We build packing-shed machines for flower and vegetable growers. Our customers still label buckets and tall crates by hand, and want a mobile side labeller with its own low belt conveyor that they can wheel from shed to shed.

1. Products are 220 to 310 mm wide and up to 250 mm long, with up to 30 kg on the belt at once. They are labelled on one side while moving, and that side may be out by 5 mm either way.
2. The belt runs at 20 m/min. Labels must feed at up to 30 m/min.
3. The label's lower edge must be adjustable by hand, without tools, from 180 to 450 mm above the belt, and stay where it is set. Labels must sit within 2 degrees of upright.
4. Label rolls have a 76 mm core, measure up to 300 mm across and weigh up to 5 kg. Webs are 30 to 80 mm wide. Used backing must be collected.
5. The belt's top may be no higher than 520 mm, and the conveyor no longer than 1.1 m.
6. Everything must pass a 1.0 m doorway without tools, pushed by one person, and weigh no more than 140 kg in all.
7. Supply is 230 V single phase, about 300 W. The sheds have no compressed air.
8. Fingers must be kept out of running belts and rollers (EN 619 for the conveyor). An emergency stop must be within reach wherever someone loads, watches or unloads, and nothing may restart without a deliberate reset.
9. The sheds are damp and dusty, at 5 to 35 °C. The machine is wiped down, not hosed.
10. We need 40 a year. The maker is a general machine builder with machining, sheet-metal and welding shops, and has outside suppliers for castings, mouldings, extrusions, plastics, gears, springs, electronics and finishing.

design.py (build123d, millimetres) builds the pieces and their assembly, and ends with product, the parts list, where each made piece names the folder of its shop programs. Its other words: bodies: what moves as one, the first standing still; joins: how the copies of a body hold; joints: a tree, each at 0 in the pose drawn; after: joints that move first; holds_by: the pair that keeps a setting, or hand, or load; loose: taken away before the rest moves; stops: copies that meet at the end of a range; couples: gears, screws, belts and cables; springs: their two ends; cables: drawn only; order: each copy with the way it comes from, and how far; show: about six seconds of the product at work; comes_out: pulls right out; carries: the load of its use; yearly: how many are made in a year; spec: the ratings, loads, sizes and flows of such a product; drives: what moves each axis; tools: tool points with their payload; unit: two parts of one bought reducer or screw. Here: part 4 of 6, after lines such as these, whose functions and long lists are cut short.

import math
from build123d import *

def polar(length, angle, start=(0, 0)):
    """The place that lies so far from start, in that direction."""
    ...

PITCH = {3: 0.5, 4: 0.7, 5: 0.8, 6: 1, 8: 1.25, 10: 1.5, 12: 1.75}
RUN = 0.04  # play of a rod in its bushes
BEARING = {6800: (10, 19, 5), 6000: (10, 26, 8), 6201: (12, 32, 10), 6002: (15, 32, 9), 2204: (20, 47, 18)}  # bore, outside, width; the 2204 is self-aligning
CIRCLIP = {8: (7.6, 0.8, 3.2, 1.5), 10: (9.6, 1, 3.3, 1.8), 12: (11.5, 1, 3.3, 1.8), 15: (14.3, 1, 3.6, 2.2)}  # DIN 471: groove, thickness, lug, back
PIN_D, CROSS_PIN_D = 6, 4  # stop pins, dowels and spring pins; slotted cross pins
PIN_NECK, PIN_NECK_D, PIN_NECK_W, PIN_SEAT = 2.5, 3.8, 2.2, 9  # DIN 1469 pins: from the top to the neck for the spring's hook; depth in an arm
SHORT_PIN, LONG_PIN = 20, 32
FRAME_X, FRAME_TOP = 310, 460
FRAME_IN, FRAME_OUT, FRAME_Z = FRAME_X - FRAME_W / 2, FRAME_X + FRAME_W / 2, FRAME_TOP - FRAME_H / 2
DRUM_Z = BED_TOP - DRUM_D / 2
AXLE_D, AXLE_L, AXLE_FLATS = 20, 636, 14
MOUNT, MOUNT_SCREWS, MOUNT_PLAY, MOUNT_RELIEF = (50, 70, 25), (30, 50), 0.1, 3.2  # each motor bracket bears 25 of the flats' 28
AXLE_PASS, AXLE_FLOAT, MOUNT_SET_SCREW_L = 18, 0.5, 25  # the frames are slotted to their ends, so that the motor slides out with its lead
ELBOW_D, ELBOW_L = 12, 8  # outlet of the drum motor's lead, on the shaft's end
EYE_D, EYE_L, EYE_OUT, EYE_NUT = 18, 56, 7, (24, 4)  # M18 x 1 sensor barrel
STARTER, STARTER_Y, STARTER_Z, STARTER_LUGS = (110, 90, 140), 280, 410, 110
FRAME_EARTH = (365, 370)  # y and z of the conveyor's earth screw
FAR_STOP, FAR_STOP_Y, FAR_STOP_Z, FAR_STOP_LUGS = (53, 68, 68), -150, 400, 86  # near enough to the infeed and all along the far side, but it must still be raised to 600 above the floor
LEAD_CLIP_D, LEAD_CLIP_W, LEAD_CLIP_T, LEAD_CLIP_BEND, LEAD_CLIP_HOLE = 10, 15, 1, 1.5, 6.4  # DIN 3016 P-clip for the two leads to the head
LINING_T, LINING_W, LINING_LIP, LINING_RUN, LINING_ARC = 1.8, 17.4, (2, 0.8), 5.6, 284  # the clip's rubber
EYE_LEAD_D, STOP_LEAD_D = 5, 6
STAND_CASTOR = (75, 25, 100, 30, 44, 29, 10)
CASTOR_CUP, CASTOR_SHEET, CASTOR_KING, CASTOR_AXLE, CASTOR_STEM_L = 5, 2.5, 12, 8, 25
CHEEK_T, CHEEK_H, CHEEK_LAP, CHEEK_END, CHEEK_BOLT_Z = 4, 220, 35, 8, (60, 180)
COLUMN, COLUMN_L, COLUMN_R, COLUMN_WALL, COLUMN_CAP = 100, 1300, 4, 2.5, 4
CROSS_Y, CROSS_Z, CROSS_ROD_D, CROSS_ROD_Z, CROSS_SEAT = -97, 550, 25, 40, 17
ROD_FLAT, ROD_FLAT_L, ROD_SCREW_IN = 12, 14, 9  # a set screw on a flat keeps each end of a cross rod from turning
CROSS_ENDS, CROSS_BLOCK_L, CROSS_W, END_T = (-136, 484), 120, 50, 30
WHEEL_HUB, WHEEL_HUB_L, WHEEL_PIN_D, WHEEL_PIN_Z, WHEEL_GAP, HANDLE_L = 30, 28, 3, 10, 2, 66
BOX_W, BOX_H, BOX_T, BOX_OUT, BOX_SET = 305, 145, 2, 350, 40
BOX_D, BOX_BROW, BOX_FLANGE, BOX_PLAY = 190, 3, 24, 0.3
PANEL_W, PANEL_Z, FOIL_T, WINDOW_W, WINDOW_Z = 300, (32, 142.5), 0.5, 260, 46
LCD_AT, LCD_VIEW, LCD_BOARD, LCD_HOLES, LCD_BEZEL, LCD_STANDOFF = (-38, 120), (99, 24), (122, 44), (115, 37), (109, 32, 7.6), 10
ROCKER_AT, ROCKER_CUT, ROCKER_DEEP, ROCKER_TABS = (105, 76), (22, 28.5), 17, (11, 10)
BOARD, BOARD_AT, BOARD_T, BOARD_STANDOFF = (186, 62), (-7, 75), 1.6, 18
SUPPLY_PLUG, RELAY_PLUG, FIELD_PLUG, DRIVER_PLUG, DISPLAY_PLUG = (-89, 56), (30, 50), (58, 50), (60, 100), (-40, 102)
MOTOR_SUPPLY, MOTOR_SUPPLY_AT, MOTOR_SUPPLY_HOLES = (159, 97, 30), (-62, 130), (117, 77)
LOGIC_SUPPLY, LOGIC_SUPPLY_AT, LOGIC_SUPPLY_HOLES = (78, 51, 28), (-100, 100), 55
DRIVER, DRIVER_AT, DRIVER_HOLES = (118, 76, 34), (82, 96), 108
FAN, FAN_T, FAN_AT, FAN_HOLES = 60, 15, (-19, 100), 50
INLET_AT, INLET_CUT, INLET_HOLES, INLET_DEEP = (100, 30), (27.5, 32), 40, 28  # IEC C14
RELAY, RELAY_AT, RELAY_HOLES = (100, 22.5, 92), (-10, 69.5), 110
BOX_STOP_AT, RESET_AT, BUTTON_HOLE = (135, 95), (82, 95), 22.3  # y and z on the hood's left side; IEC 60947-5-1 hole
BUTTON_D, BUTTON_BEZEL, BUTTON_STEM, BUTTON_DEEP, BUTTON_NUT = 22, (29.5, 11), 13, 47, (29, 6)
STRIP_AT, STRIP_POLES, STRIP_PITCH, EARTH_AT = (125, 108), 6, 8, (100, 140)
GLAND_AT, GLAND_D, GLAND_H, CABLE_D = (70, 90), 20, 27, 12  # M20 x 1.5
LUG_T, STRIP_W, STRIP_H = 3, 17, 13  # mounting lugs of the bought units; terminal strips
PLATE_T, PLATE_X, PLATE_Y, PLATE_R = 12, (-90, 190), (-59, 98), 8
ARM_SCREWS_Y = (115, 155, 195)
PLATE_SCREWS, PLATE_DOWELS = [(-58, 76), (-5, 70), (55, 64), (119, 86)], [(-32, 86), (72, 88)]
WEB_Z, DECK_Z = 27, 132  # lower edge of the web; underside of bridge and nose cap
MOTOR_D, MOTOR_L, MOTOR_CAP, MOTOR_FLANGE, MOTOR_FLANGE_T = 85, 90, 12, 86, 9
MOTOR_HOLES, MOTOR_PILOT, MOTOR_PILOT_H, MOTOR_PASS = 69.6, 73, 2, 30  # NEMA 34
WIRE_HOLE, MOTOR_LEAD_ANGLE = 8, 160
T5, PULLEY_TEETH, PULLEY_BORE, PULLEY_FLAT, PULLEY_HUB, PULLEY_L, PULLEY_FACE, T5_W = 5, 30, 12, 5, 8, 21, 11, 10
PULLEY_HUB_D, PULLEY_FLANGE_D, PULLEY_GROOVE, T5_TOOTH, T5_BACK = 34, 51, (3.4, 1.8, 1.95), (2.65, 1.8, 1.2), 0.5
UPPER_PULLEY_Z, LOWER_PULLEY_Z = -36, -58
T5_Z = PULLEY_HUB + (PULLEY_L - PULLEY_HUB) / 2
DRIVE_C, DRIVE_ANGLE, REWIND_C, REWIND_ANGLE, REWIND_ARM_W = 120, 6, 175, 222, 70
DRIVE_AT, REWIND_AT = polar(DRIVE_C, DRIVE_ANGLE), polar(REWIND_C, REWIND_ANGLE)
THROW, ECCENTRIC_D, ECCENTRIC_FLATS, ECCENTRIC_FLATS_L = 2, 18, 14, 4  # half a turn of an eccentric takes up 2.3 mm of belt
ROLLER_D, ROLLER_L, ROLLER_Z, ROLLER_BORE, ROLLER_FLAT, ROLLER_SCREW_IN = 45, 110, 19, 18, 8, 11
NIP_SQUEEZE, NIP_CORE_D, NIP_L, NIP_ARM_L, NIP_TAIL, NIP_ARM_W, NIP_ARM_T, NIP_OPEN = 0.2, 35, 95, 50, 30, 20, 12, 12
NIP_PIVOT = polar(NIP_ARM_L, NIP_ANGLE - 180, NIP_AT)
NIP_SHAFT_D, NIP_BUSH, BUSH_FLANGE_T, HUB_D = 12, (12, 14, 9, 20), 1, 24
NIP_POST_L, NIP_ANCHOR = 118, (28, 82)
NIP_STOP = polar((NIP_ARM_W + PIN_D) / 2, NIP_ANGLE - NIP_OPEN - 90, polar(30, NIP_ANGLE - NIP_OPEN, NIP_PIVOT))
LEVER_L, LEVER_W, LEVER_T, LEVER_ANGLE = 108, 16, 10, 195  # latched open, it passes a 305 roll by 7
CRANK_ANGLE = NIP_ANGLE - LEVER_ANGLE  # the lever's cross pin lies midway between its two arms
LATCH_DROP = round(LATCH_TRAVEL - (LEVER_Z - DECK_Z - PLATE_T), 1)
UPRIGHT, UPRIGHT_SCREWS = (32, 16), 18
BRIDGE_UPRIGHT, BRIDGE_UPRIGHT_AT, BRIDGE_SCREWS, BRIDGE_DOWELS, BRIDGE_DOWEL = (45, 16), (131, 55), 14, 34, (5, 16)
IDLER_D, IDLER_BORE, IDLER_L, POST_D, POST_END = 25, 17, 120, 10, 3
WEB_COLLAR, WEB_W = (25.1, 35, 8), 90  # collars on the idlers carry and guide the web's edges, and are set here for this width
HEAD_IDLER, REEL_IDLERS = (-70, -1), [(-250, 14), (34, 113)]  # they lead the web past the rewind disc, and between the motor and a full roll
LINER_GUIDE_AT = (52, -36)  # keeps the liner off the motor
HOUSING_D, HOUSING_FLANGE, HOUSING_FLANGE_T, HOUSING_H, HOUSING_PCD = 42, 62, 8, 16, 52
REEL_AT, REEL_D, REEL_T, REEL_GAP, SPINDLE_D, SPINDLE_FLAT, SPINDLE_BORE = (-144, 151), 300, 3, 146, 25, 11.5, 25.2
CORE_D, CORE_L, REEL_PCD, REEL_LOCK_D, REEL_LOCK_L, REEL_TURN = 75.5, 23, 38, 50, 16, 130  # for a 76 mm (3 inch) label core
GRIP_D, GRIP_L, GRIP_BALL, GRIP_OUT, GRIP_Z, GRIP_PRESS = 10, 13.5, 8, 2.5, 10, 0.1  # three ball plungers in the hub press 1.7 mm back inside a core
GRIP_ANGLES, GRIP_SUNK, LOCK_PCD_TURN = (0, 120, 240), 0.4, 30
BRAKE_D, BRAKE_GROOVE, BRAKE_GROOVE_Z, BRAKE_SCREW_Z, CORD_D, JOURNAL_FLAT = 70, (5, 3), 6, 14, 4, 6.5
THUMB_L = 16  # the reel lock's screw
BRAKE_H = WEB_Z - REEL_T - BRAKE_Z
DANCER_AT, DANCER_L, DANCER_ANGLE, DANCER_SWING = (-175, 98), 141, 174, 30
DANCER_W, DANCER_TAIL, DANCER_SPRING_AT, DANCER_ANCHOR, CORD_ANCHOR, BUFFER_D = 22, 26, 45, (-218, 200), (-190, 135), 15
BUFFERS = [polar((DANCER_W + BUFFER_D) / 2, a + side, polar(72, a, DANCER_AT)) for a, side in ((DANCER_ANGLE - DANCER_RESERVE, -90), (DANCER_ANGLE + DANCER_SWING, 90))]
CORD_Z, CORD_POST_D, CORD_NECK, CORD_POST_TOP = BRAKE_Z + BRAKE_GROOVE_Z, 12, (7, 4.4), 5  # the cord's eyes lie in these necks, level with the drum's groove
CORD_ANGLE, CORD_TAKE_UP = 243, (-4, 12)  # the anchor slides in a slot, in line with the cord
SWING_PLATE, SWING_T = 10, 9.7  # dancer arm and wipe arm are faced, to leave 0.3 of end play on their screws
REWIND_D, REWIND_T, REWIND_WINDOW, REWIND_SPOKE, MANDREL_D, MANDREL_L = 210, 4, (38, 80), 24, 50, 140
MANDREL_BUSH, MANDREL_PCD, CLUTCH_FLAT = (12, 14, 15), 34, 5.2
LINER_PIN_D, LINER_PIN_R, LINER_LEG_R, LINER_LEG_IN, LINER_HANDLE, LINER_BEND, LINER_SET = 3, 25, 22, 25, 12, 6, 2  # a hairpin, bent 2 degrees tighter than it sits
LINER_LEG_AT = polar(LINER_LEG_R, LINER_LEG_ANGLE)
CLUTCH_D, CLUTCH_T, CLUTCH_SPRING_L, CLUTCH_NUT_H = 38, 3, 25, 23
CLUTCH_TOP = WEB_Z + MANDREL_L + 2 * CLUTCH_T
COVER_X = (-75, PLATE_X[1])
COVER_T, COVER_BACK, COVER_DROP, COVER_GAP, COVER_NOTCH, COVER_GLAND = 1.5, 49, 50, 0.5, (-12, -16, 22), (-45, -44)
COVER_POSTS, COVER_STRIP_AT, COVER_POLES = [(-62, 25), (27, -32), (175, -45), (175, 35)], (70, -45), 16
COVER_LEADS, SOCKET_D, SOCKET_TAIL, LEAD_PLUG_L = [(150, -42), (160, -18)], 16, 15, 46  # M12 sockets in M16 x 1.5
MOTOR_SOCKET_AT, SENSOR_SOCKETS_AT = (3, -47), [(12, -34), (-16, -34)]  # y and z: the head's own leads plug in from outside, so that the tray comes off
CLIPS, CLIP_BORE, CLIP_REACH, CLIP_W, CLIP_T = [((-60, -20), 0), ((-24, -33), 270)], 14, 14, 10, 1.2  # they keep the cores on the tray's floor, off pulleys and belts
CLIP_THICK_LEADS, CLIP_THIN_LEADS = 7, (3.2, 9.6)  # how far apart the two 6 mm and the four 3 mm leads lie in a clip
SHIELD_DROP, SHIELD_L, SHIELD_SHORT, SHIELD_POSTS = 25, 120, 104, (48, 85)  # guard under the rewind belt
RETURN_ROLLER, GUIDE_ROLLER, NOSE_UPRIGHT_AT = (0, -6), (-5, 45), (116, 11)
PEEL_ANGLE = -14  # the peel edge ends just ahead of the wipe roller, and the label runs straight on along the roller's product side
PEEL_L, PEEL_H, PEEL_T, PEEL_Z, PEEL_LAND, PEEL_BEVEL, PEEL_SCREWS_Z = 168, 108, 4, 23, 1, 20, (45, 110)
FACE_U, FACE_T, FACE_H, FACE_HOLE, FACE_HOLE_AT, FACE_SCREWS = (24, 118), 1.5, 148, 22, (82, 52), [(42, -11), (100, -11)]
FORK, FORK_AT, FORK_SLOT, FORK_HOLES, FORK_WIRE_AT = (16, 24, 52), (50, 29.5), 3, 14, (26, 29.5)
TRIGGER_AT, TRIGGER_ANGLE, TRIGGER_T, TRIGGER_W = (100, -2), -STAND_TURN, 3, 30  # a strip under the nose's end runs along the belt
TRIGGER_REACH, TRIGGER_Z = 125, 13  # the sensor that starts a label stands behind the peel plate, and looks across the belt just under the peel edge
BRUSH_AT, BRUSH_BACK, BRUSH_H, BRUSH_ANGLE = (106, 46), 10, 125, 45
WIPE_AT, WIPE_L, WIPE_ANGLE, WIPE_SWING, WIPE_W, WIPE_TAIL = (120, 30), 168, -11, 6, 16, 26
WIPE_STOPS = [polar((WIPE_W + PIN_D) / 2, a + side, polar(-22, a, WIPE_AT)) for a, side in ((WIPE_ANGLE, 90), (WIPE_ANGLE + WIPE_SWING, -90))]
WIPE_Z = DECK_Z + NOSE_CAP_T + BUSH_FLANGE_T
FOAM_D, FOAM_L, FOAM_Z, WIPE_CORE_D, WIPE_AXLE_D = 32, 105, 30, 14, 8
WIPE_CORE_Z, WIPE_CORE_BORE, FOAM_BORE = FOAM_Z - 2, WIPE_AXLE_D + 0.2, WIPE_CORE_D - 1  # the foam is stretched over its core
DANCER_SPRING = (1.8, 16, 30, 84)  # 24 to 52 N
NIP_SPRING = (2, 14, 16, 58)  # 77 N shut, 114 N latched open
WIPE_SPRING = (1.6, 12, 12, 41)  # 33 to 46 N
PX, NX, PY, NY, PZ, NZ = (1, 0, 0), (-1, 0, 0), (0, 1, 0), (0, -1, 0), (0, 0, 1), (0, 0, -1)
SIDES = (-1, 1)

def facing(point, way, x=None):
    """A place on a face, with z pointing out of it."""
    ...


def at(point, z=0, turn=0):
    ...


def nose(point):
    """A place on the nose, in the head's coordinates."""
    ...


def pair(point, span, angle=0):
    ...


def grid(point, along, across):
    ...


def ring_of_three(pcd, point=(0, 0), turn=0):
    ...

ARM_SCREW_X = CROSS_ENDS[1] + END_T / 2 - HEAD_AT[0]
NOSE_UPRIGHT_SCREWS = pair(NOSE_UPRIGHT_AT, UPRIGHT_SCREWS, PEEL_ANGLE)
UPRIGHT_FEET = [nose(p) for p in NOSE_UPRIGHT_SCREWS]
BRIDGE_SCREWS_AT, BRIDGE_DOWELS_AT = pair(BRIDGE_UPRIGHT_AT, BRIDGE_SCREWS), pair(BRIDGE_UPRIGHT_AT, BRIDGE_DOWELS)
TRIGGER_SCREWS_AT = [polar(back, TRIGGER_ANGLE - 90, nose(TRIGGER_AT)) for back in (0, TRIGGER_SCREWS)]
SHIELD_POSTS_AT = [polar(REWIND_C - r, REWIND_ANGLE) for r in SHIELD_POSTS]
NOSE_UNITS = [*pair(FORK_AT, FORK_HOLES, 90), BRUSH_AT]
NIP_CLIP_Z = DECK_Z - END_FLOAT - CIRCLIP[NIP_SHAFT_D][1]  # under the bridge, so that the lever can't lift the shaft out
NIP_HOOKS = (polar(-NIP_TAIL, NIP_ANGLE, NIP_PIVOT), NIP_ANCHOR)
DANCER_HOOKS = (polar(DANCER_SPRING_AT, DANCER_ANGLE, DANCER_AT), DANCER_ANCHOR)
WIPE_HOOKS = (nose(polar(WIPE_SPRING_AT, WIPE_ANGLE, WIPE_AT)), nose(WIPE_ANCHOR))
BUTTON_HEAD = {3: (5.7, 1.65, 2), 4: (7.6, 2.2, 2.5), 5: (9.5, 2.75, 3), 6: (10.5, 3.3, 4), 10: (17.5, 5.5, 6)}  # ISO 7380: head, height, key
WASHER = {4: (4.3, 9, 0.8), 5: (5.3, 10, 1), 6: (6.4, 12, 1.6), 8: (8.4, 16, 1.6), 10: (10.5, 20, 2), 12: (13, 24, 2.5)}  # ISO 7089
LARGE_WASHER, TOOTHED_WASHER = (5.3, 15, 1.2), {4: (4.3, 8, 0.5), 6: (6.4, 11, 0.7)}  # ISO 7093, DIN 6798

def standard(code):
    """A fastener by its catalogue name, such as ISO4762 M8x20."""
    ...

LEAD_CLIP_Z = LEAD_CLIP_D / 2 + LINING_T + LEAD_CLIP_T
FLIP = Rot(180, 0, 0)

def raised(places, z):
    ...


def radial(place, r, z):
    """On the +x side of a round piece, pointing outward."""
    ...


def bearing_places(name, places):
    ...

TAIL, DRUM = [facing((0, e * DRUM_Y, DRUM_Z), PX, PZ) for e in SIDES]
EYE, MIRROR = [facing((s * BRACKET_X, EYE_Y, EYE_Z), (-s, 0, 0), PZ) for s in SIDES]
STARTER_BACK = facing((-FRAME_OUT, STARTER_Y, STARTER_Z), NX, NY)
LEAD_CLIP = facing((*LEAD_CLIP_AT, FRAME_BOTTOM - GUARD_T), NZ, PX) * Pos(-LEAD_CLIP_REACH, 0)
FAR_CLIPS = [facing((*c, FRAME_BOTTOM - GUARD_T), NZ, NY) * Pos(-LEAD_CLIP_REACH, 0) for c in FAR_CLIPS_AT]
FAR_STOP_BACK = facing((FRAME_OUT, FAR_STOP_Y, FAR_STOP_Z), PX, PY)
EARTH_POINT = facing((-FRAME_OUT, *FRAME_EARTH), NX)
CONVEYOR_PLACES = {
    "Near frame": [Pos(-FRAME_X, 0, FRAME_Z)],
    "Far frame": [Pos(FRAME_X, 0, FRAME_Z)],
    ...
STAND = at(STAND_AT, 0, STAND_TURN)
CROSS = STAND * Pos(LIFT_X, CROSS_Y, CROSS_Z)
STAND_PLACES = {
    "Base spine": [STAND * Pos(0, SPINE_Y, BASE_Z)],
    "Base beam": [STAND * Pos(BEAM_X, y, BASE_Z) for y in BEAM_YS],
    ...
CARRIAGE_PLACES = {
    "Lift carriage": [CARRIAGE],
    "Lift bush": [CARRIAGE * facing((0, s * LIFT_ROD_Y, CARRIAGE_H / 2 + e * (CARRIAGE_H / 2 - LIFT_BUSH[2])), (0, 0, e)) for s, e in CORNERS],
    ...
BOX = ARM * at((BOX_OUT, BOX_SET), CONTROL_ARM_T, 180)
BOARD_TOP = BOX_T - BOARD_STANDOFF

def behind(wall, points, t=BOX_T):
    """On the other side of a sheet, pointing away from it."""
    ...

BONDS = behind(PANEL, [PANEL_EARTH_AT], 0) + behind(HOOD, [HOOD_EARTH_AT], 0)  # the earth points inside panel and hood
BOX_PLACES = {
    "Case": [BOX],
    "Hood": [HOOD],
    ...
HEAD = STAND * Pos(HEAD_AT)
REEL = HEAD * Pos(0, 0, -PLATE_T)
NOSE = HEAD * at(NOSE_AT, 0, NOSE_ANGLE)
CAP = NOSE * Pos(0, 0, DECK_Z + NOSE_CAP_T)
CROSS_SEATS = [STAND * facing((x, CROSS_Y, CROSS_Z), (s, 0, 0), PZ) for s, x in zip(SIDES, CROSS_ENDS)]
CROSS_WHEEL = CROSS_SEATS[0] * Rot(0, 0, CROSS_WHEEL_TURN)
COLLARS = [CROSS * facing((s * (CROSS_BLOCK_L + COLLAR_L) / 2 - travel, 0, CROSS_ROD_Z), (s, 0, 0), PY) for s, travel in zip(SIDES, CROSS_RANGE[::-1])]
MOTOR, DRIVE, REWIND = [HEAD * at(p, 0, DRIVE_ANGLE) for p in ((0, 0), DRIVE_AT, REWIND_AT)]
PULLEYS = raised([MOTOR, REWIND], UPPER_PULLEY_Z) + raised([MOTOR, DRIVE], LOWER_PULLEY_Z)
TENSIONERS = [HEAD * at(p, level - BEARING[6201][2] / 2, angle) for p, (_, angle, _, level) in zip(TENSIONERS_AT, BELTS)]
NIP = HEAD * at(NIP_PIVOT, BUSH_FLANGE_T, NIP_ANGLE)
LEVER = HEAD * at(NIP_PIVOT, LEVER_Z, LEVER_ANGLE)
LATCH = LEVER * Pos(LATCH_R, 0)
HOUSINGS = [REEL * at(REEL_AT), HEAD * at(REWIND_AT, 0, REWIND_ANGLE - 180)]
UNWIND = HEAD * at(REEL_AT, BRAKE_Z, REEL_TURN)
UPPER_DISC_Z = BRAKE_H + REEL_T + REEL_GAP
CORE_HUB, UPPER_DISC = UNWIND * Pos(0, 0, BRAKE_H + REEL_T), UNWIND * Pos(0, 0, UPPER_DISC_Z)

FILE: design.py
UPPER_DISC_RANGE = [CORE_L + BUTTON_HEAD[4][1] - REEL_GAP, 2 * REEL_LOCK_L]
DANCER, WIPE = REEL * at(DANCER_AT, BUSH_FLANGE_T, DANCER_ANGLE), CAP * at(WIPE_AT, BUSH_FLANGE_T, WIPE_ANGLE)
WIPE_END = NOSE * at(polar(WIPE_L, WIPE_ANGLE, WIPE_AT), WIPE_CORE_Z)
POSTS = [HEAD * at(p, DECK_Z) for p in (*REEL_IDLERS, nose(RETURN_ROLLER), HEAD_IDLER, nose(GUIDE_ROLLER), polar(DANCER_L, DANCER_ANGLE, DANCER_AT))]
POSTS.append(NIP * Pos(NIP_ARM_L, 0, NIP_POST_L + 1))
ROLLER_LENGTHS = [IDLER_L] * 6 + [NIP_L]
ROLLERS = [p * Pos(0, 0, -POST_END - length) for p, length in zip(POSTS, ROLLER_LENGTHS)]
ROLLER_ENDS = [p * FLIP for p in ROLLERS] + raised(POSTS, -POST_END)
COLLARED = [(k, WEB_Z - WEB_COLLAR[2]) for k in range(6)] + [(k, WEB_Z + WEB_W) for k in (3, 4)]  # one under the web on each idler; one over it on head idler and guide roller
WEB_COLLARS = [POSTS[k] * Pos(0, 0, z - DECK_Z) for k, z in COLLARED]
PIN_OUT = SHORT_PIN - PIN_SEAT
HOOK_TOPS = [BUSH_FLANGE_T + NIP_ARM_T + PIN_OUT, BUSH_FLANGE_T + SWING_T + PIN_OUT - PLATE_T, WIPE_Z + SWING_T + PIN_OUT]
HOOKS, HOOKED = [NIP_HOOKS, DANCER_HOOKS, WIPE_HOOKS], [NIP_SPRING, DANCER_SPRING, WIPE_SPRING]
SPRINGS = [HEAD * facing((*a, z - PIN_NECK), (b[0] - a[0], b[1] - a[1], 0), (a[1] - b[1], b[0] - a[0], 0)) * Pos(0, 0, -(PIN_NECK_D + spring[0]) / 2)
           for (a, b), z, spring in zip(HOOKS, HOOK_TOPS, HOOKED)]
COVER = HEAD * Pos(0, 0, -PLATE_T - COVER_DROP)
COVER_STRIP_HOLES = pair(COVER_STRIP_AT, (COVER_POLES - 2) * STRIP_PITCH)
COVER_ENTRY = HEAD * facing((COVER_GLAND[0], COVER_BACK, COVER_GLAND[1]), PY, PX)
STOP_SOCKET, EYE_SOCKET = behind(COVER, COVER_LEADS, COVER_T)
GAP_SOCKET, TRIGGER_SOCKET = [HEAD * facing((COVER_X[1], y, z), PX) for y, z in SENSOR_SOCKETS_AT]
MOTOR_SOCKET = HEAD * facing((COVER_X[0], *MOTOR_SOCKET_AT), NX)
LEAD_SOCKETS = [EYE_SOCKET, GAP_SOCKET, TRIGGER_SOCKET]
CABLE_CLIPS = [COVER * at(p, 0, turn) for p, turn in CLIPS]
TRIGGER = HEAD * at(nose(TRIGGER_AT), -PLATE_T - TRIGGER_T, TRIGGER_ANGLE)
TRIGGER_EYE = TRIGGER * facing((TRIGGER_W / 2 + 2 * TRIGGER_T, TRIGGER_REACH, TRIGGER_Z + PLATE_T + TRIGGER_T), PX, PY)
NOSE_UPRIGHT = NOSE * at(NOSE_UPRIGHT_AT, 0, PEEL_ANGLE)
PEEL = NOSE_UPRIGHT * facing((-UPRIGHT[0] / 2, UPRIGHT[1] / 2, PEEL_Z + PEEL_H), PY, PX)
HEAD_PLACES = {
    "Cross rod": [CROSS_SEATS[1] * Pos(s * CROSS_ROD_Z, 0, CROSS_SEAT) * FLIP * Rot(0, 0, 90) for s in SIDES],
    "Rod set screw": [STAND * facing((x + e * ROD_SCREW_IN, CROSS_Y + ROD_FLAT + 12, CROSS_Z + s * CROSS_ROD_Z), PY) for e, x in zip(SIDES, CROSS_ENDS) for s in SIDES],
    "Stop collar": COLLARS,
    "Collar screw": [radial(p, (CROSS_ROD_D - RUN) / 2 + 8, 0) for p in COLLARS],
    "End block": [STAND * at((CROSS_ENDS[0], CROSS_Y), CROSS_Z, 180)],
    "Head arm": [STAND * Pos(CROSS_ENDS[1], CROSS_Y, CROSS_Z)],
    **bearing_places("Cross bearing", CROSS_SEATS),
    "Cross rod screw": [p * Pos(s * CROSS_ROD_Z, 0, END_T - 8.5) for p in CROSS_SEATS for s in SIDES],
    "Cross spindle": [CROSS_WHEEL],
    "Cross handwheel": raised([CROSS_WHEEL], END_T + WHEEL_GAP),
    "Cross wheel pin": [CROSS_WHEEL * facing((0, 0, END_T + WHEEL_GAP + WHEEL_PIN_Z), PY)],
    "Reel plate": [REEL],
    "Reel plate screw": [REEL * Pos(ARM_SCREW_X, y) for y in ARM_SCREWS_Y],
    "Dowel": [REEL * at(p, -SHORT_PIN / 2) for p in PLATE_DOWELS] + [HEAD * at(NIP_STOP, -PIN_SEAT)] + [CAP * at(p, -PIN_SEAT) for p in WIPE_STOPS],
    "Head plate": [HEAD],
    "Head plate screw": [HEAD * at(p, -6.5) for p in PLATE_SCREWS],
    "Upright": [NOSE_UPRIGHT],
    "Bridge upright": [HEAD * at(BRIDGE_UPRIGHT_AT)],
    "Bridge dowel": [HEAD * at(p, z - BRIDGE_DOWEL[1] / 2) for z in (0, DECK_Z) for p in BRIDGE_DOWELS_AT],
    "Foot screw": behind(HEAD, UPRIGHT_FEET, PLATE_T),
    "Stepper stator": [HEAD],
    "Stepper flange": [HEAD],
    "Stepper cap": [HEAD],
    "Stepper rotor": [MOTOR],
    "Motor screw": [HEAD * at(p, MOTOR_FLANGE_T) for p in grid((0, 0), MOTOR_HOLES, MOTOR_HOLES)],
    "Pulley": PULLEYS,
    "Pulley screw": [radial(p, PULLEY_HUB_D / 2, PULLEY_HUB / 2) for p in PULLEYS],
    "Drive belt": raised([MOTOR], LOWER_PULLEY_Z + T5_Z),
    "Rewind belt": [HEAD * at((0, 0), UPPER_PULLEY_Z + T5_Z, REWIND_ANGLE) * FLIP],
    "Drive tensioner": raised(TENSIONERS[:1], BEARING[6201][2]),
    "Tensioner": raised(TENSIONERS[1:], BEARING[6201][2]),
    **bearing_places("Tensioner bearing", TENSIONERS),
    "Tensioner washer": [p * Pos(THROW, 0) * FLIP for p in TENSIONERS],
    "Drive tensioner screw": behind(TENSIONERS[0], [(THROW, 0)], LARGE_WASHER[2]),
    "Tensioner screw": behind(TENSIONERS[1], [(THROW, 0)], LARGE_WASHER[2]),
    "Drive shaft": [DRIVE],
    **bearing_places("Drive bearing", [DRIVE * Pos(0, 0, -BEARING[6002][2]), DRIVE * Pos(0, 0, DECK_Z + BEARING[6002][2]) * FLIP]),
    "Drive roller": raised([DRIVE], ROLLER_Z),
    "Roller screw": [radial(DRIVE, ROLLER_FLAT + 12, ROLLER_Z + z) for z in (ROLLER_SCREW_IN, ROLLER_L - ROLLER_SCREW_IN)],
    "Bridge": [HEAD * at(DRIVE_AT, DECK_Z)],
    "Bridge screw": behind(HEAD, BRIDGE_SCREWS_AT, PLATE_T - 5.5) + [HEAD * at(p, DECK_Z + PLATE_T - 5.5) for p in BRIDGE_SCREWS_AT],
    "Nip bush": [HEAD * at(NIP_PIVOT, z) for z in (0, DECK_Z + PLATE_T)],
    "Nip shaft": raised([NIP], -BUSH_FLANGE_T),
    "Nip circlip": raised([NIP], NIP_CLIP_Z - BUSH_FLANGE_T),
    "Nip arm": [NIP],
    "Nip lever": [LEVER],
    "Nip pin": [NIP * facing((0, 0, NIP_ARM_T / 2), PY), LEVER * facing((0, 0, LEVER_T / 2), (*polar(1, CRANK_ANGLE / 2), 0))],
    "Latch body": [LATCH],
    "Latch pin": raised([LATCH], LATCH_DROP),
    "Latch nut": raised([LATCH], LEVER_T),
    "Long post": POSTS[:2],
    "Idler post": POSTS[2:6],
    "Nip post": POSTS[6:],
    "Liner guide": [HEAD * at(LINER_GUIDE_AT, DECK_Z)],
    "Idler roller": ROLLERS[:4],
    "Black roller": ROLLERS[4:6],
    "Web collar": WEB_COLLARS,
    "Web collar screw": [radial(p, IDLER_D / 2 + 5, WEB_COLLAR[2] / 2) for p in WEB_COLLARS],
    "Nip core": ROLLERS[6:],
    "Nip tyre": ROLLERS[6:],
    **bearing_places("Roller bearing", raised(ROLLER_ENDS, -BEARING[6800][2])),
    "Roller circlip": ROLLER_ENDS,
    "Arm pin": [HEAD * at(a, z) for (a, _), z in zip(HOOKS, HOOK_TOPS)],
    "Anchor pin": [HEAD * at(b, z) for (_, b), z in zip(HOOKS, HOOK_TOPS)],
    "Cord pin": [DANCER * Pos(-DANCER_TAIL, 0, SWING_T)],
    "Cord anchor": [REEL * at(CORD_ANCHOR)],
    "Anchor washer": behind(REEL, [CORD_ANCHOR], PLATE_T),
    "Anchor screw": behind(REEL, [CORD_ANCHOR], PLATE_T + WASHER[6][2]),
    "Nip spring": SPRINGS[:1],
    "Dancer spring": SPRINGS[1:2],
    "Wipe spring": SPRINGS[2:],
    "Spindle housing": HOUSINGS,
    "Housing screw": [h * at(p, HOUSING_FLANGE_T) for h in HOUSINGS for p in ring_of_three(HOUSING_PCD)],
    **bearing_places("Spindle bearing", [p * Pos(0, 0, -BEARING[6002][2]) for h in HOUSINGS for p in (h * Pos(0, 0, HOUSING_H), h * Pos(0, 0, -PLATE_T) * FLIP)]),
    "Spindle circlip": behind(UNWIND, [(0, 0)], HOUSING_H + PLATE_T) + behind(REWIND, [(0, 0)], PLATE_T) + [REWIND * at((0, 0), HOUSING_H, 180)],
    "Unwind spindle": [UNWIND],
    "Brake drum": [UNWIND],
    "Drum screw": [radial(UNWIND, JOURNAL_FLAT + 25, BRAKE_SCREW_Z)],
    "Reel disc": [UNWIND * Pos(0, 0, BRAKE_H), UPPER_DISC * Rot(0, 0, LOCK_PCD_TURN)],
    "Core hub": [CORE_HUB],
    "Core screw": [CORE_HUB * at(p, CORE_L - 4.5) for p in ring_of_three(REEL_PCD)],
    "Core grip": [radial(CORE_HUB * Rot(0, 0, a), CORE_D / 2 - GRIP_SUNK, GRIP_Z) for a in GRIP_ANGLES],
    "Disc screw": behind(UPPER_DISC, ring_of_three(REEL_PCD, turn=LOCK_PCD_TURN), 0),
    "Reel lock": raised([UNWIND], UPPER_DISC_Z + REEL_T),
    "Thumb screw": [radial(UNWIND, SPINDLE_FLAT + THUMB_L, UPPER_DISC_Z + REEL_T + REEL_LOCK_L / 2)],
    "Dancer arm": [DANCER],
    "Wipe arm": [WIPE],
    "Swing bush": [p for arm in (DANCER, WIPE) for p in (arm * FLIP, arm * Pos(0, 0, SWING_T))],
    "Shoulder screw": raised([DANCER, WIPE], -BUSH_FLANGE_T),
    "Buffer": [REEL * at(p) for p in BUFFERS],
    "Rewind shaft": [REWIND],
    "Clutch disc": raised([REWIND], HOUSING_H + CIRCLIP[15][1]),
    "Pressure disc": raised([REWIND], CLUTCH_TOP - CLUTCH_T),
    "Thrust disc": raised([REWIND], WEB_Z - REWIND_T - CLUTCH_T),
    "Friction disc": raised([REWIND], WEB_Z + MANDREL_L),
    "Rewind disc": raised([REWIND], WEB_Z - REWIND_T),
    "Rewind mandrel": raised([REWIND], WEB_Z),
    "Mandrel screw": behind(REWIND, pair((0, 0), MANDREL_PCD, 90), REWIND_T - WEB_Z),
    "Mandrel bush": [REWIND * Pos(0, 0, WEB_Z - REWIND_T + MANDREL_BUSH[2]) * FLIP, REWIND * Pos(0, 0, WEB_Z + MANDREL_L - MANDREL_BUSH[2])],
    "Liner pin": [REWIND * facing((LINER_PIN_R, 0, WEB_Z - REWIND_T), PZ, (LINER_LEG_AT[0] - LINER_PIN_R, LINER_LEG_AT[1], 0))],
    "Clutch spring": raised([REWIND], CLUTCH_TOP),
    "Clutch nut": [REWIND * Pos(0, 0, CLUTCH_TOP + CLUTCH_SPRING_L + CLUTCH_NUT_H) * FLIP],
    "Belt cover": raised([COVER], -COVER_T),
    "Cover standoff": behind(HEAD, COVER_POSTS, PLATE_T),
    "Rewind guard": raised(HOUSINGS[1:], -PLATE_T - SHIELD_DROP - COVER_T),
    "Guard standoff": behind(HEAD, SHIELD_POSTS_AT, PLATE_T),
    "Cover screw": behind(HEAD, SHIELD_POSTS_AT, PLATE_T + SHIELD_DROP + COVER_T) + behind(COVER, COVER_POSTS, COVER_T),
    "Head strip": [COVER * at(COVER_STRIP_AT)],
    "Strip screw": [COVER * at(p, LUG_T) for p in COVER_STRIP_HOLES],
    "Strip nut": behind(COVER, COVER_STRIP_HOLES, COVER_T),
    "Head gland": [COVER_ENTRY],
    "Head gland nut": behind(COVER_ENTRY, [(0, 0)], COVER_T),
    **{f"{name} {part}": places for name, places in (("Lead", LEAD_SOCKETS), ("Stop", [STOP_SOCKET]), ("Motor", [MOTOR_SOCKET])) for part in ("socket", "plug")},
    "Socket nut": [p * Pos(0, 0, -COVER_T) * FLIP for p in (*LEAD_SOCKETS, STOP_SOCKET, MOTOR_SOCKET)],
    "Cable clip": CABLE_CLIPS,
    "Clip screw": [p * Pos(0, 0, -COVER_T) * FLIP for p in CABLE_CLIPS],
    "Clip nut": raised(CABLE_CLIPS, 2 * CLIP_T),
    "Trigger bracket": [TRIGGER],
    "Trigger washer": behind(HEAD, TRIGGER_SCREWS_AT, PLATE_T + TRIGGER_T),
    "Trigger screw": behind(HEAD, TRIGGER_SCREWS_AT, PLATE_T + TRIGGER_T + WASHER[4][2]),
    "Trigger sensor": [TRIGGER_EYE],
    "Trigger nut": [TRIGGER_EYE, TRIGGER_EYE * Pos(0, 0, -TRIGGER_T) * FLIP],
    "Gap sensor": [NOSE * at(FORK_AT)],
    "Brush": [NOSE * at(BRUSH_AT, 0, PEEL_ANGLE - BRUSH_ANGLE)],
    "Nose unit screw": behind(NOSE, NOSE_UNITS, PLATE_T),
    "Peel plate": [PEEL],
    "Peel screw": [PEEL * Pos(UPRIGHT[0] / 2, PEEL_Z + PEEL_H - z, PEEL_T) for z in PEEL_SCREWS_Z],
    "Nose cap": [CAP],
    "Cap screw": [CAP * at(p) for p in (RETURN_ROLLER, GUIDE_ROLLER, *NOSE_UPRIGHT_SCREWS)],
    "Nose guard": [CAP],
    "Nose guard screw": [CAP * at(p, FACE_T) for p in FACE_SCREWS],
    "Wipe axle": [WIPE_END],
    "Wipe circlip": [WIPE_END * FLIP],
    "Wipe core": [WIPE_END],
    "Wipe foam": raised([WIPE_END], FOAM_Z - WIPE_CORE_Z),
}
PLACES = {**CONVEYOR_PLACES, **STAND_PLACES, **CARRIAGE_PLACES, **BOX_PLACES, **HEAD_PLACES}

# Screws and stems without a lock nut or toothed washer go in with medium threadlocker. The take-up screws have a nylon locking patch, and the belt's pull keeps them seated.
FASTENERS = {
    "Brace washer": "ISO7089 M12", "Brace bolt": "ISO4017 M12x55", "Guide washer": "ISO7089 M6", "Guide bolt": "ISO4017 M6x25",
    "Guard screw": "ISO7380 M6x20", "Guard washer": "ISO7089 M6", "Reflector screw": "ISO7380 M3x16", "Reflector nut": "ISO4032 M3",
    "Starter screw": "ISO7380 M6x20", "Castor washer": "ISO7089 M10", "Castor nut": "ISO10511 M10", "Cheek washer": "ISO7089 M8",
    "Cheek screw": "ISO4762 M8x16", "Tie bolt": "ISO4762 M8x120", "Lift rod screw": "ISO4762 M8x20", "Rod set screw": "ISO4026 M8x12",
    "Web collar screw": "ISO4026 M4x5", "Nut screw": "ISO4762 M5x16", "Cross block screw": "ISO4762 M6x55", "Clinch nut": "CLINCH M4",
    "Hood screw": "ISO7380 M4x8", "Box screw": "ISO7380 M6x12", "Panel screw": "ISO7380 M4x8", "Display standoff": f"STANDOFF M3x{LCD_STANDOFF}",
    "Board standoff": f"STANDOFF M3x{BOARD_STANDOFF}", "Board screw": "ISO7380 M3x6", "Supply screw": "ISO7380 M3x5", "Driver screw": "ISO7380 M4x12",
    "Fan screw": "ISO7380 M4x25", "Back nut": "ISO10511 M4", "Lug screw": "ISO7380 M3x10", "Lug nut": "ISO4032 M3",
    "Earth stud": "ISO7380 M4x12", "Earth nut": "ISO4032 M4", "Collar screw": "ISO4026 M8x8", "Cross rod screw": "ISO4762 M8x20",
    "Reel plate screw": "ISO10642 M8x25", "Dowel": f"ISO2338 {PIN_D}x{SHORT_PIN}", "Head plate screw": "ISO4762 M6x16", "Foot screw": "ISO10642 M5x20",
    "Motor screw": "ISO4762 M5x20", "Pulley screw": "ISO4026 M5x12", "Tensioner screw": "ISO4762 M5x25", "Roller screw": "ISO4026 M5x12",
    "Bridge screw": "ISO4762 M5x16", "Housing screw": "ISO4762 M4x16", "Drum screw": "ISO4026 M5x25", "Core screw": "ISO4762 M4x30",
    "Mandrel screw": "ISO10642 M4x12", "Clutch nut": "DIN466 M10", "Cover screw": "ISO7380 M4x8", "Strip screw": "ISO7380 M3x10",
    "Strip nut": "ISO4032 M3", "Nose unit screw": "ISO4762 M4x20", "Peel screw": "ISO10642 M4x16", "Cap screw": "ISO10642 M5x20",
    "Nose guard screw": "ISO7380 M4x10", "Frame earth screw": "ISO7380 M6x16", "Bonding stud": "STUD M4x10", "Disc screw": "ISO7380 M4x12",
    "Bridge dowel": "ISO2338 {}x{}".format(*BRIDGE_DOWEL), "Drive tensioner screw": "ISO4762 M5x50", "Anchor washer": "ISO7089 M6", "Anchor screw": "ISO4762 M6x25",
    "Clip screw": "ISO7380 M4x12", "Clip nut": "ISO10511 M4", "Trigger screw": "ISO7380 M4x12", "Trigger washer": "ISO7089 M4",
    "Motor bracket screw": "ISO7380 M6x16", "Motor set screw": f"ISO4026 M8x{MOUNT_SET_SCREW_L}", "Leg tie screw": "ISO7380 M6x16", "Leg tie nut": "ISO10511 M6",
}
PLATED = ("Tie bolt", "Brace bolt", "Guide bolt", "Leg tie screw", "Guard screw")
BEARINGS = {"Lift bearing": 6000, "Cross bearing": 6000, "Tensioner bearing": 6201, "Drive bearing": 6002, "Spindle bearing": 6002, "Roller bearing": 6800}


def placed(name, piece=None):
    """All copies of a piece; a fastener is built from its catalogue name."""
    piece = standard(FASTENERS[name]) if piece is None else piece
    return [place * piece for place in PLACES[name]]


# ================= Words for the product's description =================
def copies(*names):
    return [f"{name}-{i + 1}" for name in names for i in range(len(PLACES[name]))]


def some(name, *numbers):
    return [f"{name}-{i}" for i in numbers]


def point(place, p=(0, 0, 0)):
    return [round(v, 3) for v in (place * Pos(p)).position]


def heading(place, way=PZ):
    return [round(v, 5) for v in (place * Pos(way)).position - place.position]


def made(name, material, finish, **more):
    return {name: {"folder": name.lower().replace(" ", "_").replace("-", "_"), "material": material, "finish": finish, **more}}


def bought(names, what, material, finish, grams, **more):
    return {name: {"bought": what, "material": material, "finish": finish, "grams": grams, **more} for name in names.split(", ")}


def thread(male, d, start, end, pitch=None):
    return {"male": male, "d": d, "pitch": pitch or PITCH[d], "from": list(start), "to": list(end)}


def castor(name, size, brake, grams):
    what = f"swivel castor {size[0]} x {size[1]}, stem M{size[6]} x {CASTOR_STEM_L}" + ", brake" * brake
    return {**bought(f"{name} head", what, "zinc steel", "zinc steel", 0.2 * grams, threads=[thread(True, size[6], (0, 0, 0), (0, 0, CASTOR_STEM_L))]),
            **bought(f"{name} fork", what, "zinc steel", "zinc steel", 0.45 * grams),
            **bought(f"{name} wheel", what, "rubber", "grey rubber" if size == STAND_CASTOR else "#202438 rubber", 0.35 * grams)}


def joined(firsts, seconds, how):
    """Pairs two lists of copies; the shorter one repeats."""
    return [[firsts[i % len(firsts)], seconds[i % len(seconds)], how] for i in range(max(len(firsts), len(seconds)))]


def hinge(name, on, place, way=PZ, **more):
    return {"name": name, "type": "hinge", "on": on, "moves": name, "at": point(place), "axis": heading(place, way), **more}


def put(names, *numbers, way=PZ, travel=60):
    """Steps that bring the copies in along their own axis. Several names make one bought unit."""
    names, steps = names.split(", "), {}
    for i in numbers or range(1, len(PLACES[names[0]]) + 1):
        steps.setdefault(tuple(heading(PLACES[names[0]][i - 1], way)), []).extend(f"{name}-{i}" for name in names)
    return [{"put": batch, "from": list(side), "travel": travel} for side, batch in steps.items()]


def bearing(name, *numbers, way=PZ, travel=60):
    return put(f"{name} inner, {name} outer", *numbers, way=way, travel=travel)


def group(name, steps, side, travel):
    return [{"group": name, "steps": steps}, {"put": [f"@{name}"], "from": list(side), "travel": travel}]


def lead(d, colour, *stations):
    """Each station: the body, the frame that its place is given in, the place, and the way that the cable runs there."""
    return {"d": d, "finish": f"{colour} rubber", "through": [[body, point(frame, p), heading(frame, way)] for body, frame, p, way in stations]}


def wire(d, colour, *stations):
    """Inside the control box."""
    return lead(d, colour, *[("control arm", BOX, p, way) for p, way in stations])


WORLD = Pos()
CASTORS = [(name, i + 1) for name in ("Stand castor", "Brake castor", "Leg castor") for i in range(len(PLACES[f"{name} head"]))]
ROLLER_NAMES = ["reel idler 1", "reel idler 2", "return roller", "head idler", "guide roller", "dancer roller", "nip roller"]
ROLLER_TUBES, ROLLER_POSTS = copies("Idler roller", "Black roller", "Nip core"), copies("Long post", "Idler post", "Nip post")


def on_roller(name, k):
    """The lower and the upper copy on the k-th roller."""
    return some(name, k + 1, k + 1 + len(ROLLERS))


def collars_of(k):
    return [i + 1 for i, (roller, _) in enumerate(COLLARED) if roller == k]


MOVING = {
    "control arm": copies("Control arm", "Swivel screw", *BOX_PLACES),
    "belt drive": copies("Drum motor shell"),
    "tail drum": copies("Tail tube", "Tail hub", "Tail bearing outer"),
    "lift wheel": copies("Lift spindle", "Lift handwheel", "Lift wheel pin", "Lift bearing inner"),
    "cross wheel": copies("Cross spindle", "Cross handwheel", "Cross wheel pin", "Cross bearing inner"),
    "stepper": ["Stepper rotor-1", *some("Pulley", 1, 3), *some("Pulley screw", 1, 3)],
    "drive roller": [*copies("Drive shaft", "Drive roller", "Roller screw", "Drive bearing inner"), "Pulley-4", "Pulley screw-4"],
    "drive tensioner": ["Tensioner bearing outer-1"],
    "tensioner": ["Tensioner bearing outer-2"],
    "nip latch": copies("Latch pin"),
    "nip": [*copies("Nip shaft", "Nip arm", "Nip lever", "Nip pin", "Nip post", "Nip circlip", "Latch body", "Latch nut"), "Arm pin-1", *on_roller("Roller bearing inner", 6), *on_roller("Roller circlip", 6)],
    "dancer": ["Dancer arm-1", "Idler post-4", *some("Swing bush", 1, 2), "Arm pin-2", "Cord pin-1", *on_roller("Roller bearing inner", 5), *on_roller("Roller circlip", 5)],
    "unwind": [*copies("Unwind spindle", "Brake drum", "Drum screw", "Core hub", "Core screw", "Core grip"), "Reel disc-1",
               *some("Spindle bearing inner", 1, 2), "Spindle circlip-1"],
    "upper disc": [*copies("Reel lock", "Thumb screw", "Disc screw"), "Reel disc-2"],
    "rewind": [*copies("Rewind shaft", "Clutch disc", "Pressure disc", "Clutch spring", "Clutch nut"), "Pulley-2", "Pulley screw-2", *some("Spindle bearing inner", 3, 4), *some("Spindle circlip", 2, 3)],
    "rewind clutch": copies("Rewind mandrel", "Rewind disc", "Mandrel screw", "Mandrel bush", "Friction disc", "Thrust disc"),
    "liner pin": copies("Liner pin"),
    "wipe arm": [*copies("Wipe arm", "Wipe axle", "Wipe circlip"), *some("Swing bush", 3, 4), "Arm pin-3"],
    "wipe roller": copies("Wipe core", "Wipe foam"),
    **{name: [ROLLER_TUBES[k], *on_roller("Roller bearing outer", k), *some("Web collar", *collars_of(k)), *some("Web collar screw", *collars_of(k))]
       + ["Nip tyre-1"] * (name == "nip roller") for k, name in enumerate(ROLLER_NAMES)},
    **{f"{name.lower()} {part} {i}": [f"{name} {part}-{i}"] for name, i in CASTORS for part in ("fork", "wheel")},
}
STEEL, SHEET, SHAFT, STAINLESS = "mild steel S235", "steel DC01", "free-cutting steel 11SMnPb30", "stainless steel 304"
ALU, ALU_SHEET, POM = "aluminium 6061-T6", "aluminium 5052-H32", "acetal (POM)"
NAVY, BLUE, BLACK, BRIGHT, GREY, WHITE = "#0f1f80 paint", "#0848c8 paint", "black anodised", "aluminium", "#c8ccd0 paint", "#e8ecf4 paint"
M12_KINDS = {"Lead": "A-coded, 4 contacts, 4 A", "Stop": "A-coded, 8 contacts, 2 A", "Motor": "T-coded, 4 contacts, 63 V 12 A"}
HEAD_STRIP_TOP = STRIP_H - PLATE_T - COVER_DROP
CORD_R = BRAKE_D / 2 - BRAKE_GROOVE[1] + CORD_D / 2


def pole_x(k):
    return COVER_STRIP_AT[0] + (k - (COVER_POLES + 1) / 2) * STRIP_PITCH


def head_pole(k):
    """Where the leads come down into the k-th way of the strip under the head."""
    return "head", HEAD, (pole_x(k), COVER_STRIP_AT[1], HEAD_STRIP_TOP), NZ


def clipped(side, up):
    """A lead's own place in both clips: so far toward the pulley, and so far up from the bore's middle."""
    return [("head", clip, (CLIP_REACH + s * side, 0, CLIP_BORE / 2 + CLIP_T + up), (0, -s, 0)) for clip, s in zip(CABLE_CLIPS, (1, -1))]


def through_clip(side):
    """At both mouths of the clip under the near frame, so far toward its screw. Side by side, the two leads press 0.5 into its rubber."""
    return [("frame", LEAD_CLIP, (side, s * LINING_W / 2, LEAD_CLIP_Z), PY) for s in SIDES]


def over_strip(k, side, high):
    """Over the k-th way: from the clips a lead runs so high along the strip, away from the drive belt."""
    return "head", HEAD, (pole_x(k), COVER_STRIP_AT[1] + side, HEAD_STRIP_TOP + high), PX


def mains_pole(k):
    return STRIP_AT[0], STRIP_AT[1] + (k - (STRIP_POLES + 1) / 2) * STRIP_PITCH, BOX_T + STRIP_H


def plug_end(socket):
    return "head", socket, (0, 0, LEAD_PLUG_L), NZ


def socket_tail(socket):
    return "head", socket, (0, 0, -SOCKET_TAIL), NZ


def relay_pole(side, k):
    """Each end of the safety relay has two rows of four terminals."""
    return RELAY_AT[0] + side * (RELAY[0] / 2 - 3 - 9 * (k // 4)), RELAY_AT[1] + 6 * (1.5 - k % 4), BOX_T + RELAY[2] - 20


def board_plug(place):
    return place[0], BOARD_T - BOARD_TOP, place[1]


def rocker_tab(side, row):
    return ROCKER_AT[0] + side * ROCKER_TABS[0] / 2, ROCKER_DEEP + 9 - BOX_T - FOIL_T, ROCKER_AT[1] + row * ROCKER_TABS[1] / 2


INLET_BACK = BOX_D - INLET_DEEP
MOTOR_TERMINALS = MOTOR_SUPPLY_AT[0] + MOTOR_SUPPLY[0] / 2 - 7, BOX_T + MOTOR_SUPPLY[2] / 2  # x and z
LOGIC_TERMINALS = LOGIC_SUPPLY_AT[0] + LOGIC_SUPPLY[0] / 2 - 7, BOX_D - BOX_T - LOGIC_SUPPLY[2] / 2  # x and y
DRIVER_TERMINALS = BOX_D - BOX_T - DRIVER[2] + 12, DRIVER_AT[1] - DRIVER[1] / 2 + 5  # y and z
BUTTON_BACK = BUTTON_DEEP - BOX_W / 2
MAINS_CORES = ((1, "brown"), (3, "blue"), (6, "green"))  # each with its way of the strip
GLAND_END = "head", COVER_ENTRY, (0, 0, -12), NZ

CABLES = [
    # Main cable, 16 cores: its loop under the cross slide pays out for lift and cross travel
    lead(CABLE_D, "black", ("control arm", BOX, (*GLAND_AT, 12), NZ), ("control arm", BOX, (*GLAND_AT, -GLAND_H), NZ), ("frame", STAND, (-234, -150, 1027), (0.1, 0.45, -0.9)),
         ("frame", STAND, (-154, 40, 722), (0.4, 0.5, -0.75)), ("frame", STAND, (0, 130, 500), (0.6, 0.1, -0.8)), ("frame", STAND, (220, 60, 310), (0.7, -0.7, -0.1)),
         ("head", HEAD, (COVER_GLAND[0], 165, -170), (0, -0.4, 0.9)), ("head", COVER_ENTRY, (0, 0, GLAND_H + 5), NZ), GLAND_END),
    lead(6, "black", GLAND_END, *clipped(-CLIP_THICK_LEADS / 2, 0), over_strip(1, -CLIP_THICK_LEADS / 2, 8), head_pole(3)),
    *[lead(3, "grey", GLAND_END, *clipped(side, up), over_strip(1, side, high), over_strip(k - 2, side, high), head_pole(k))
      for (side, up), k, high in zip(grid((0, 0), *CLIP_THIN_LEADS), (11, 13, 14, 16), (13, 16, 13, 16))],
    # Motor, gap sensor and trigger sensor plug into the belt cover's walls
    lead(6, "black", ("head", HEAD, (*polar(MOTOR_D / 2, MOTOR_LEAD_ANGLE), 16), (*polar(1, MOTOR_LEAD_ANGLE), 0)), ("head", HEAD, (-92, 26, 8), (-1, 0, -0.2)),
         ("head", HEAD, (-148, 8, -22), (-0.1, -0.2, -1)), plug_end(MOTOR_SOCKET)),
    lead(6, "black", socket_tail(MOTOR_SOCKET), *clipped(CLIP_THICK_LEADS / 2, 0), over_strip(1, CLIP_THICK_LEADS / 2, 8), head_pole(3)),
    lead(4, "black", ("head", NOSE, (FORK_AT[0] - FORK[0] / 2, FORK_AT[1] - FORK_HOLES / 2, 16), NX), ("head", NOSE, (*FORK_WIRE_AT, 0), NZ), ("head", NOSE, (*FORK_WIRE_AT, -PLATE_T), NZ),
         ("head", HEAD, (228, 66, -34), (0.7, -0.7, 0)), ("head", HEAD, (252, 28, -34), NY), plug_end(GAP_SOCKET)),
    lead(4, "grey", ("head", TRIGGER_EYE, (0, 0, EYE_OUT - EYE_L), NZ), ("head", HEAD, (206, 240, -12), (0, -1, -0.7)), ("head", HEAD, (224, 128, -40), (0.3, -1, 0)),
         ("head", HEAD, (256, 70, -42), (0.5, -1, 0)), ("head", HEAD, (266, 8, -38), NY), plug_end(TRIGGER_SOCKET)),
    # Light barrier's lead and stop lead: a clip keeps them under the near frame and off the belt. Their loops from there to the head pay out for lift and cross travel,
    # and they unplug when the two units are rolled apart
    lead(EYE_LEAD_D, "grey", ("frame", EYE, (0, 0, EYE_OUT - EYE_L), NZ), ("frame", WORLD, (-400, -190, 500), (0, -0.2, -1)), ("frame", WORLD, (-342, -345, 338), (0.25, -1, -0.25)),
         *through_clip(STOP_LEAD_D / 2), ("frame", WORLD, (-340, -505, 265), (-0.3, -0.2, -1)), ("frame", WORLD, (-398, -515, 178), NX),
         ("frame", WORLD, (-440, -522, 265), (0.3, 0, 1)), plug_end(EYE_SOCKET)),
    lead(STOP_LEAD_D, "black", ("frame", STARTER_BACK, (0, -STARTER[2] / 2, STARTER[0] / 3), NY), ("frame", WORLD, (-350, 150, 315), NY), ("frame", WORLD, (-350, -330, 322), (0.15, -1, 0.05)),
         *through_clip(-EYE_LEAD_D / 2), ("frame", WORLD, (-352, -500, 265), (-0.3, -0.1, -1)), ("frame", WORLD, (-415, -502, 175), NX),
         ("frame", WORLD, (-460, -530, 265), (0.3, -0.2, 1)), plug_end(STOP_SOCKET)),
    *[lead(3, "grey", socket_tail(socket), ("head", HEAD, (142, -38, -34), (-1, -0.3, 0)), head_pole(k))
      for socket, k in ((EYE_SOCKET, 16), (TRIGGER_SOCKET, 15), (GAP_SOCKET, 14), (STOP_SOCKET, 11))],
    # Far stop's lead, from the starter across under the pan
    lead(LEAD_CLIP_D, "black", ("frame", STARTER_BACK, (STARTER[1] / 2, -50, 40), PX),
         *[("frame", clip, (0, s * LINING_W / 2, LEAD_CLIP_Z), NY) for clip in FAR_CLIPS for s in (1, -1)],
         ("frame", FAR_STOP_BACK, (FAR_STOP[1] / 2, -24, 36), NX)),
    # Earth lead of the conveyor's frame; drum motor lead, inside the near frame
    lead(2.5, "green", ("frame", STARTER_BACK, (-STARTER[1] / 2, FRAME_EARTH[1] - STARTER_Z, 20), NX), ("frame", EARTH_POINT, (0, 0, 4), NZ)),
    lead(6, "black", ("frame", DRUM, (0, ELBOW_D / 2, -(AXLE_L + ELBOW_L) / 2), PY), ("frame", DRUM, (0, MOUNT[0] / 2, -(AXLE_L + ELBOW_L) / 2), PY),
         ("frame", WORLD, (-FRAME_X + 5, STARTER_Y + 45, DRUM_Z), NY), ("frame", WORLD, (-FRAME_OUT, STARTER_Y, DRUM_Z), NX)),
    # Brake cord, with a crimped eye at each end: the dancer's spring draws it tight round the drum
    lead(CORD_D, "brown", ("dancer", HEAD, (*polar(CORD_NECK[0] / 2, 48, polar(-DANCER_TAIL, DANCER_ANGLE, DANCER_AT)), CORD_Z), (*polar(1, 48), 0)),
         *[("head", HEAD, (*polar(CORD_R, a, REEL_AT), CORD_Z), (*polar(1, a + 90), 0)) for a in range(-42, CORD_ANGLE - 89, 39)],
         ("head", HEAD, (*polar(-CORD_NECK[0] / 2, CORD_ANGLE, CORD_ANCHOR), CORD_Z), (*polar(1, CORD_ANGLE), 0))),
    # Control box: live and neutral through the switch, earth to its stud, then three cores to each supply; the motor supply's live and neutral pass the safety relay
    *[wire(2.5, colour, ((INLET_AT[0] + 7 * s, INLET_BACK, INLET_AT[1] + 3), NY), (rocker_tab(s, 1), NY)) for s, colour in zip(SIDES, ("blue", "brown"))],
    *[wire(2.5, colour, (rocker_tab(s, -1), PY), (mains_pole(k), NZ)) for s, k, colour in zip(SIDES, (3, 1), ("blue", "brown"))],
    wire(2.5, "green", ((INLET_AT[0], INLET_BACK, INLET_AT[1] - 8), NY), ((*EARTH_AT, BOX_T + 8), NZ)),
    *[lead(2.5, "green", ("control arm", BOX, (*EARTH_AT, BOX_T + 8), PZ), ("control arm", BOX, (128, y, 85), (0, -1, 0.5)), ("control arm", bond, (0, 0, 6), NZ))
      for bond, y in zip(BONDS, (70, 120))],  # panel and hood each have their own, with slack to be taken off
    wire(2.5, "green", ((EARTH_AT[0] + 3, EARTH_AT[1], BOX_T + 8), PZ), ((112, 132, 32), (1, -1, 0)), (mains_pole(6), NZ)),
    *[wire(2.5, colour, (mains_pole(k), PZ), ((70, 80 + 6 * i, 92), NX), (relay_pole(1, i), NZ)) for i, (k, colour) in enumerate(MAINS_CORES[:2])],
    *[wire(2.5, colour, (relay_pole(-1, i), PZ), ((-40, 92 + 6 * i, 104), (1, 0.5, 0)), ((MOTOR_TERMINALS[0], 90 + 10 * i, MOTOR_TERMINALS[1]), NZ))
      for i, (_, colour) in enumerate(MAINS_CORES[:2])],
    wire(2.5, "green", (mains_pole(6), PZ), ((68, 110, 70), NX), ((MOTOR_TERMINALS[0], 110, MOTOR_TERMINALS[1]), NZ)),
    *[wire(2.5, colour, (mains_pole(k), PZ), ((30, 115, 88 + 5 * i), NX), ((*LOGIC_TERMINALS, 80 + 6 * i), PY)) for i, (k, colour) in enumerate(MAINS_CORES)],
    # 48 V to the driver; 24 V to safety relay, board and fan
    wire(2.5, "red", ((MOTOR_TERMINALS[0], 128, MOTOR_TERMINALS[1]), PZ), ((52, *DRIVER_TERMINALS), PY)),
    wire(2.5, "black", ((MOTOR_TERMINALS[0], 140, MOTOR_TERMINALS[1]), PZ), ((42, *DRIVER_TERMINALS), PY)),
    wire(4, "red", ((*LOGIC_TERMINALS, 102), NY), (board_plug(SUPPLY_PLUG), NY)),
    wire(3, "red", ((*LOGIC_TERMINALS, 107), NY), ((-62, 90, 112), NY), (relay_pole(-1, 3), NZ)),
    *[wire(2, colour, ((*LOGIC_TERMINALS, z), NY), ((-56, 158, z), PX), ((FAN_AT[0] - FAN / 2 + 3, BOX_D - BOX_T - FAN_T, z), PY)) for z, colour in ((112, "red"), (118, "black"))],
    # Stop and reset buttons to the safety relay, with slack to take the hood off
    *[wire(2, "grey", ((BUTTON_BACK, y + dy, z + s * 14), PX), ((side * 35 - 35, y + dy - 16, 120 + 4 * s), (1, -0.8, 0)), (relay_pole(side, poles[s > 0]), NZ))
      for (y, z), dy, side, poles in ((BOX_STOP_AT, -5, -1, (5, 6)), (BOX_STOP_AT, 5, 1, (4, 6)), (RESET_AT, 0, -1, (4, 7))) for s in SIDES],
    # Board to driver, safety relay and display; the main cable's cores to driver, safety relay and board
    wire(4, "grey", (board_plug(DRIVER_PLUG), PY), ((118, *DRIVER_TERMINALS), PY)),
    wire(3, "grey", (board_plug(RELAY_PLUG), PY), ((32, 44, 84), PZ), (relay_pole(1, 7), NZ)),
    wire(2, "grey", (board_plug(DISPLAY_PLUG), PY), ((-60, 38, 120), PZ), ((-60, LCD_STANDOFF - BOX_T + BOARD_T, 139), NY)),
    wire(6, "black", ((*GLAND_AT, 12), PZ), ((78, *DRIVER_TERMINALS), PY)),
    wire(5, "grey", ((*GLAND_AT, 12), PZ), ((54, 66, 96), (-1, -0.3, 0.3)), (relay_pole(1, 3), NZ)),
    wire(5, "grey", ((*GLAND_AT, 12), PZ), (board_plug(FIELD_PLUG), NY)),
]
ORDER = [
    # Stand
    *put("Base spine"), *put("Base beam", travel=80), *put("Foot cheek", 1, way=NZ), *put("Foot cheek", 2),
    *[step for name in ("Stand castor", "Brake castor") for step in put(f"{name} head, {name} fork, {name} wheel", way=NZ)],
    *put("Castor washer", travel=80), *put("Castor nut", travel=80), *put("Beam plug"),
    *put("Column", travel=CHEEK_H + 20), *put("Slot nut", 1, 2, 3, 4, 5, 6, 7, 8, way=PX, travel=COLUMN_L), *put("Cheek washer"), *put("Cheek screw"), *put("Column cap"),
    # Lift and cross slide
    *put("Lift block", 1, way=PX), *put("Clamp bar", 1, way=PX), *put("Tie bolt", 1, 2, travel=130), *bearing("Lift bearing", 1, way=NZ),
    *put("Lift rod"), *put("Lift rod screw", 1, 2),
    *group("carriage", [*put("Lift carriage"), *put("Lift bush"), {"put": ["Lift nut-1", "Lift spindle-1"], "from": list(NZ), "travel": 560}, *put("Nut screw", 1, 2)], PZ, 540),
    *group("upper block", [*put("Lift block", 2), *bearing("Lift bearing", 2, way=NZ)], PZ, 540),
    *put("Lift rod screw", 3, 4), *put("Clamp bar", 2, way=PX), *put("Tie bolt", 3, 4, travel=130),
    *put("Lift handwheel"), *put("Lift wheel pin"),
    *group("cross block", [*put("Cross block"), *put("Cross bush"), *put("Cross nut, Cross spindle", travel=400), *put("Nut screw", 3, 4)], heading(CROSS, NY), 60),
    *put("Cross block screw", travel=70), *put("Cross rod", way=NZ, travel=460), *put("Stop collar", travel=320), *put("Collar screw"), *put("Clamping lever"),
    *group("end block", [*put("End block"), *bearing("Cross bearing", 1, way=NZ)], heading(CROSS, NX), 80),
    *group("head arm", [*put("Head arm"), *bearing("Cross bearing", 2, way=NZ)], heading(CROSS, PX), 60),
    *put("Rod set screw"), *put("Cross rod screw"), *put("Cross handwheel"), *put("Cross wheel pin"),
    # Head: built on the bench. Unwind spindle and rewind shaft go into their upper bearings while a tube backs the inner ring through the empty lower seat;
    # each lower bearing then follows under a sleeve that bears on both its rings, with the shaft's end on the anvil.
    *group("reel plate", [
        *put("Reel plate"), *put("Dowel", 1, 2), *put("Long post"), *put("Anchor pin", 2), *put("Buffer"), *put("Cord anchor"), *put("Anchor washer"), *put("Anchor screw"),
        *put("Spindle housing", 1), *put("Housing screw", 1, 2, 3), *bearing("Spindle bearing", 1),
        *group("unwind spindle", [*put("Unwind spindle"), *put("Brake drum", way=NZ), *put("Drum screw")], PZ, 80), *bearing("Spindle bearing", 2), *put("Spindle circlip", 1),
        *group("dancer", [*put("Dancer arm"), *put("Swing bush", 1, 2), *put("Idler post", 4), *put("Arm pin", 2), *put("Cord pin")], PZ, 60),
        *put("Shoulder screw", 1), *put("Dancer spring", way=PX, travel=20)], PZ, 60),
    *put("Reel plate screw"),
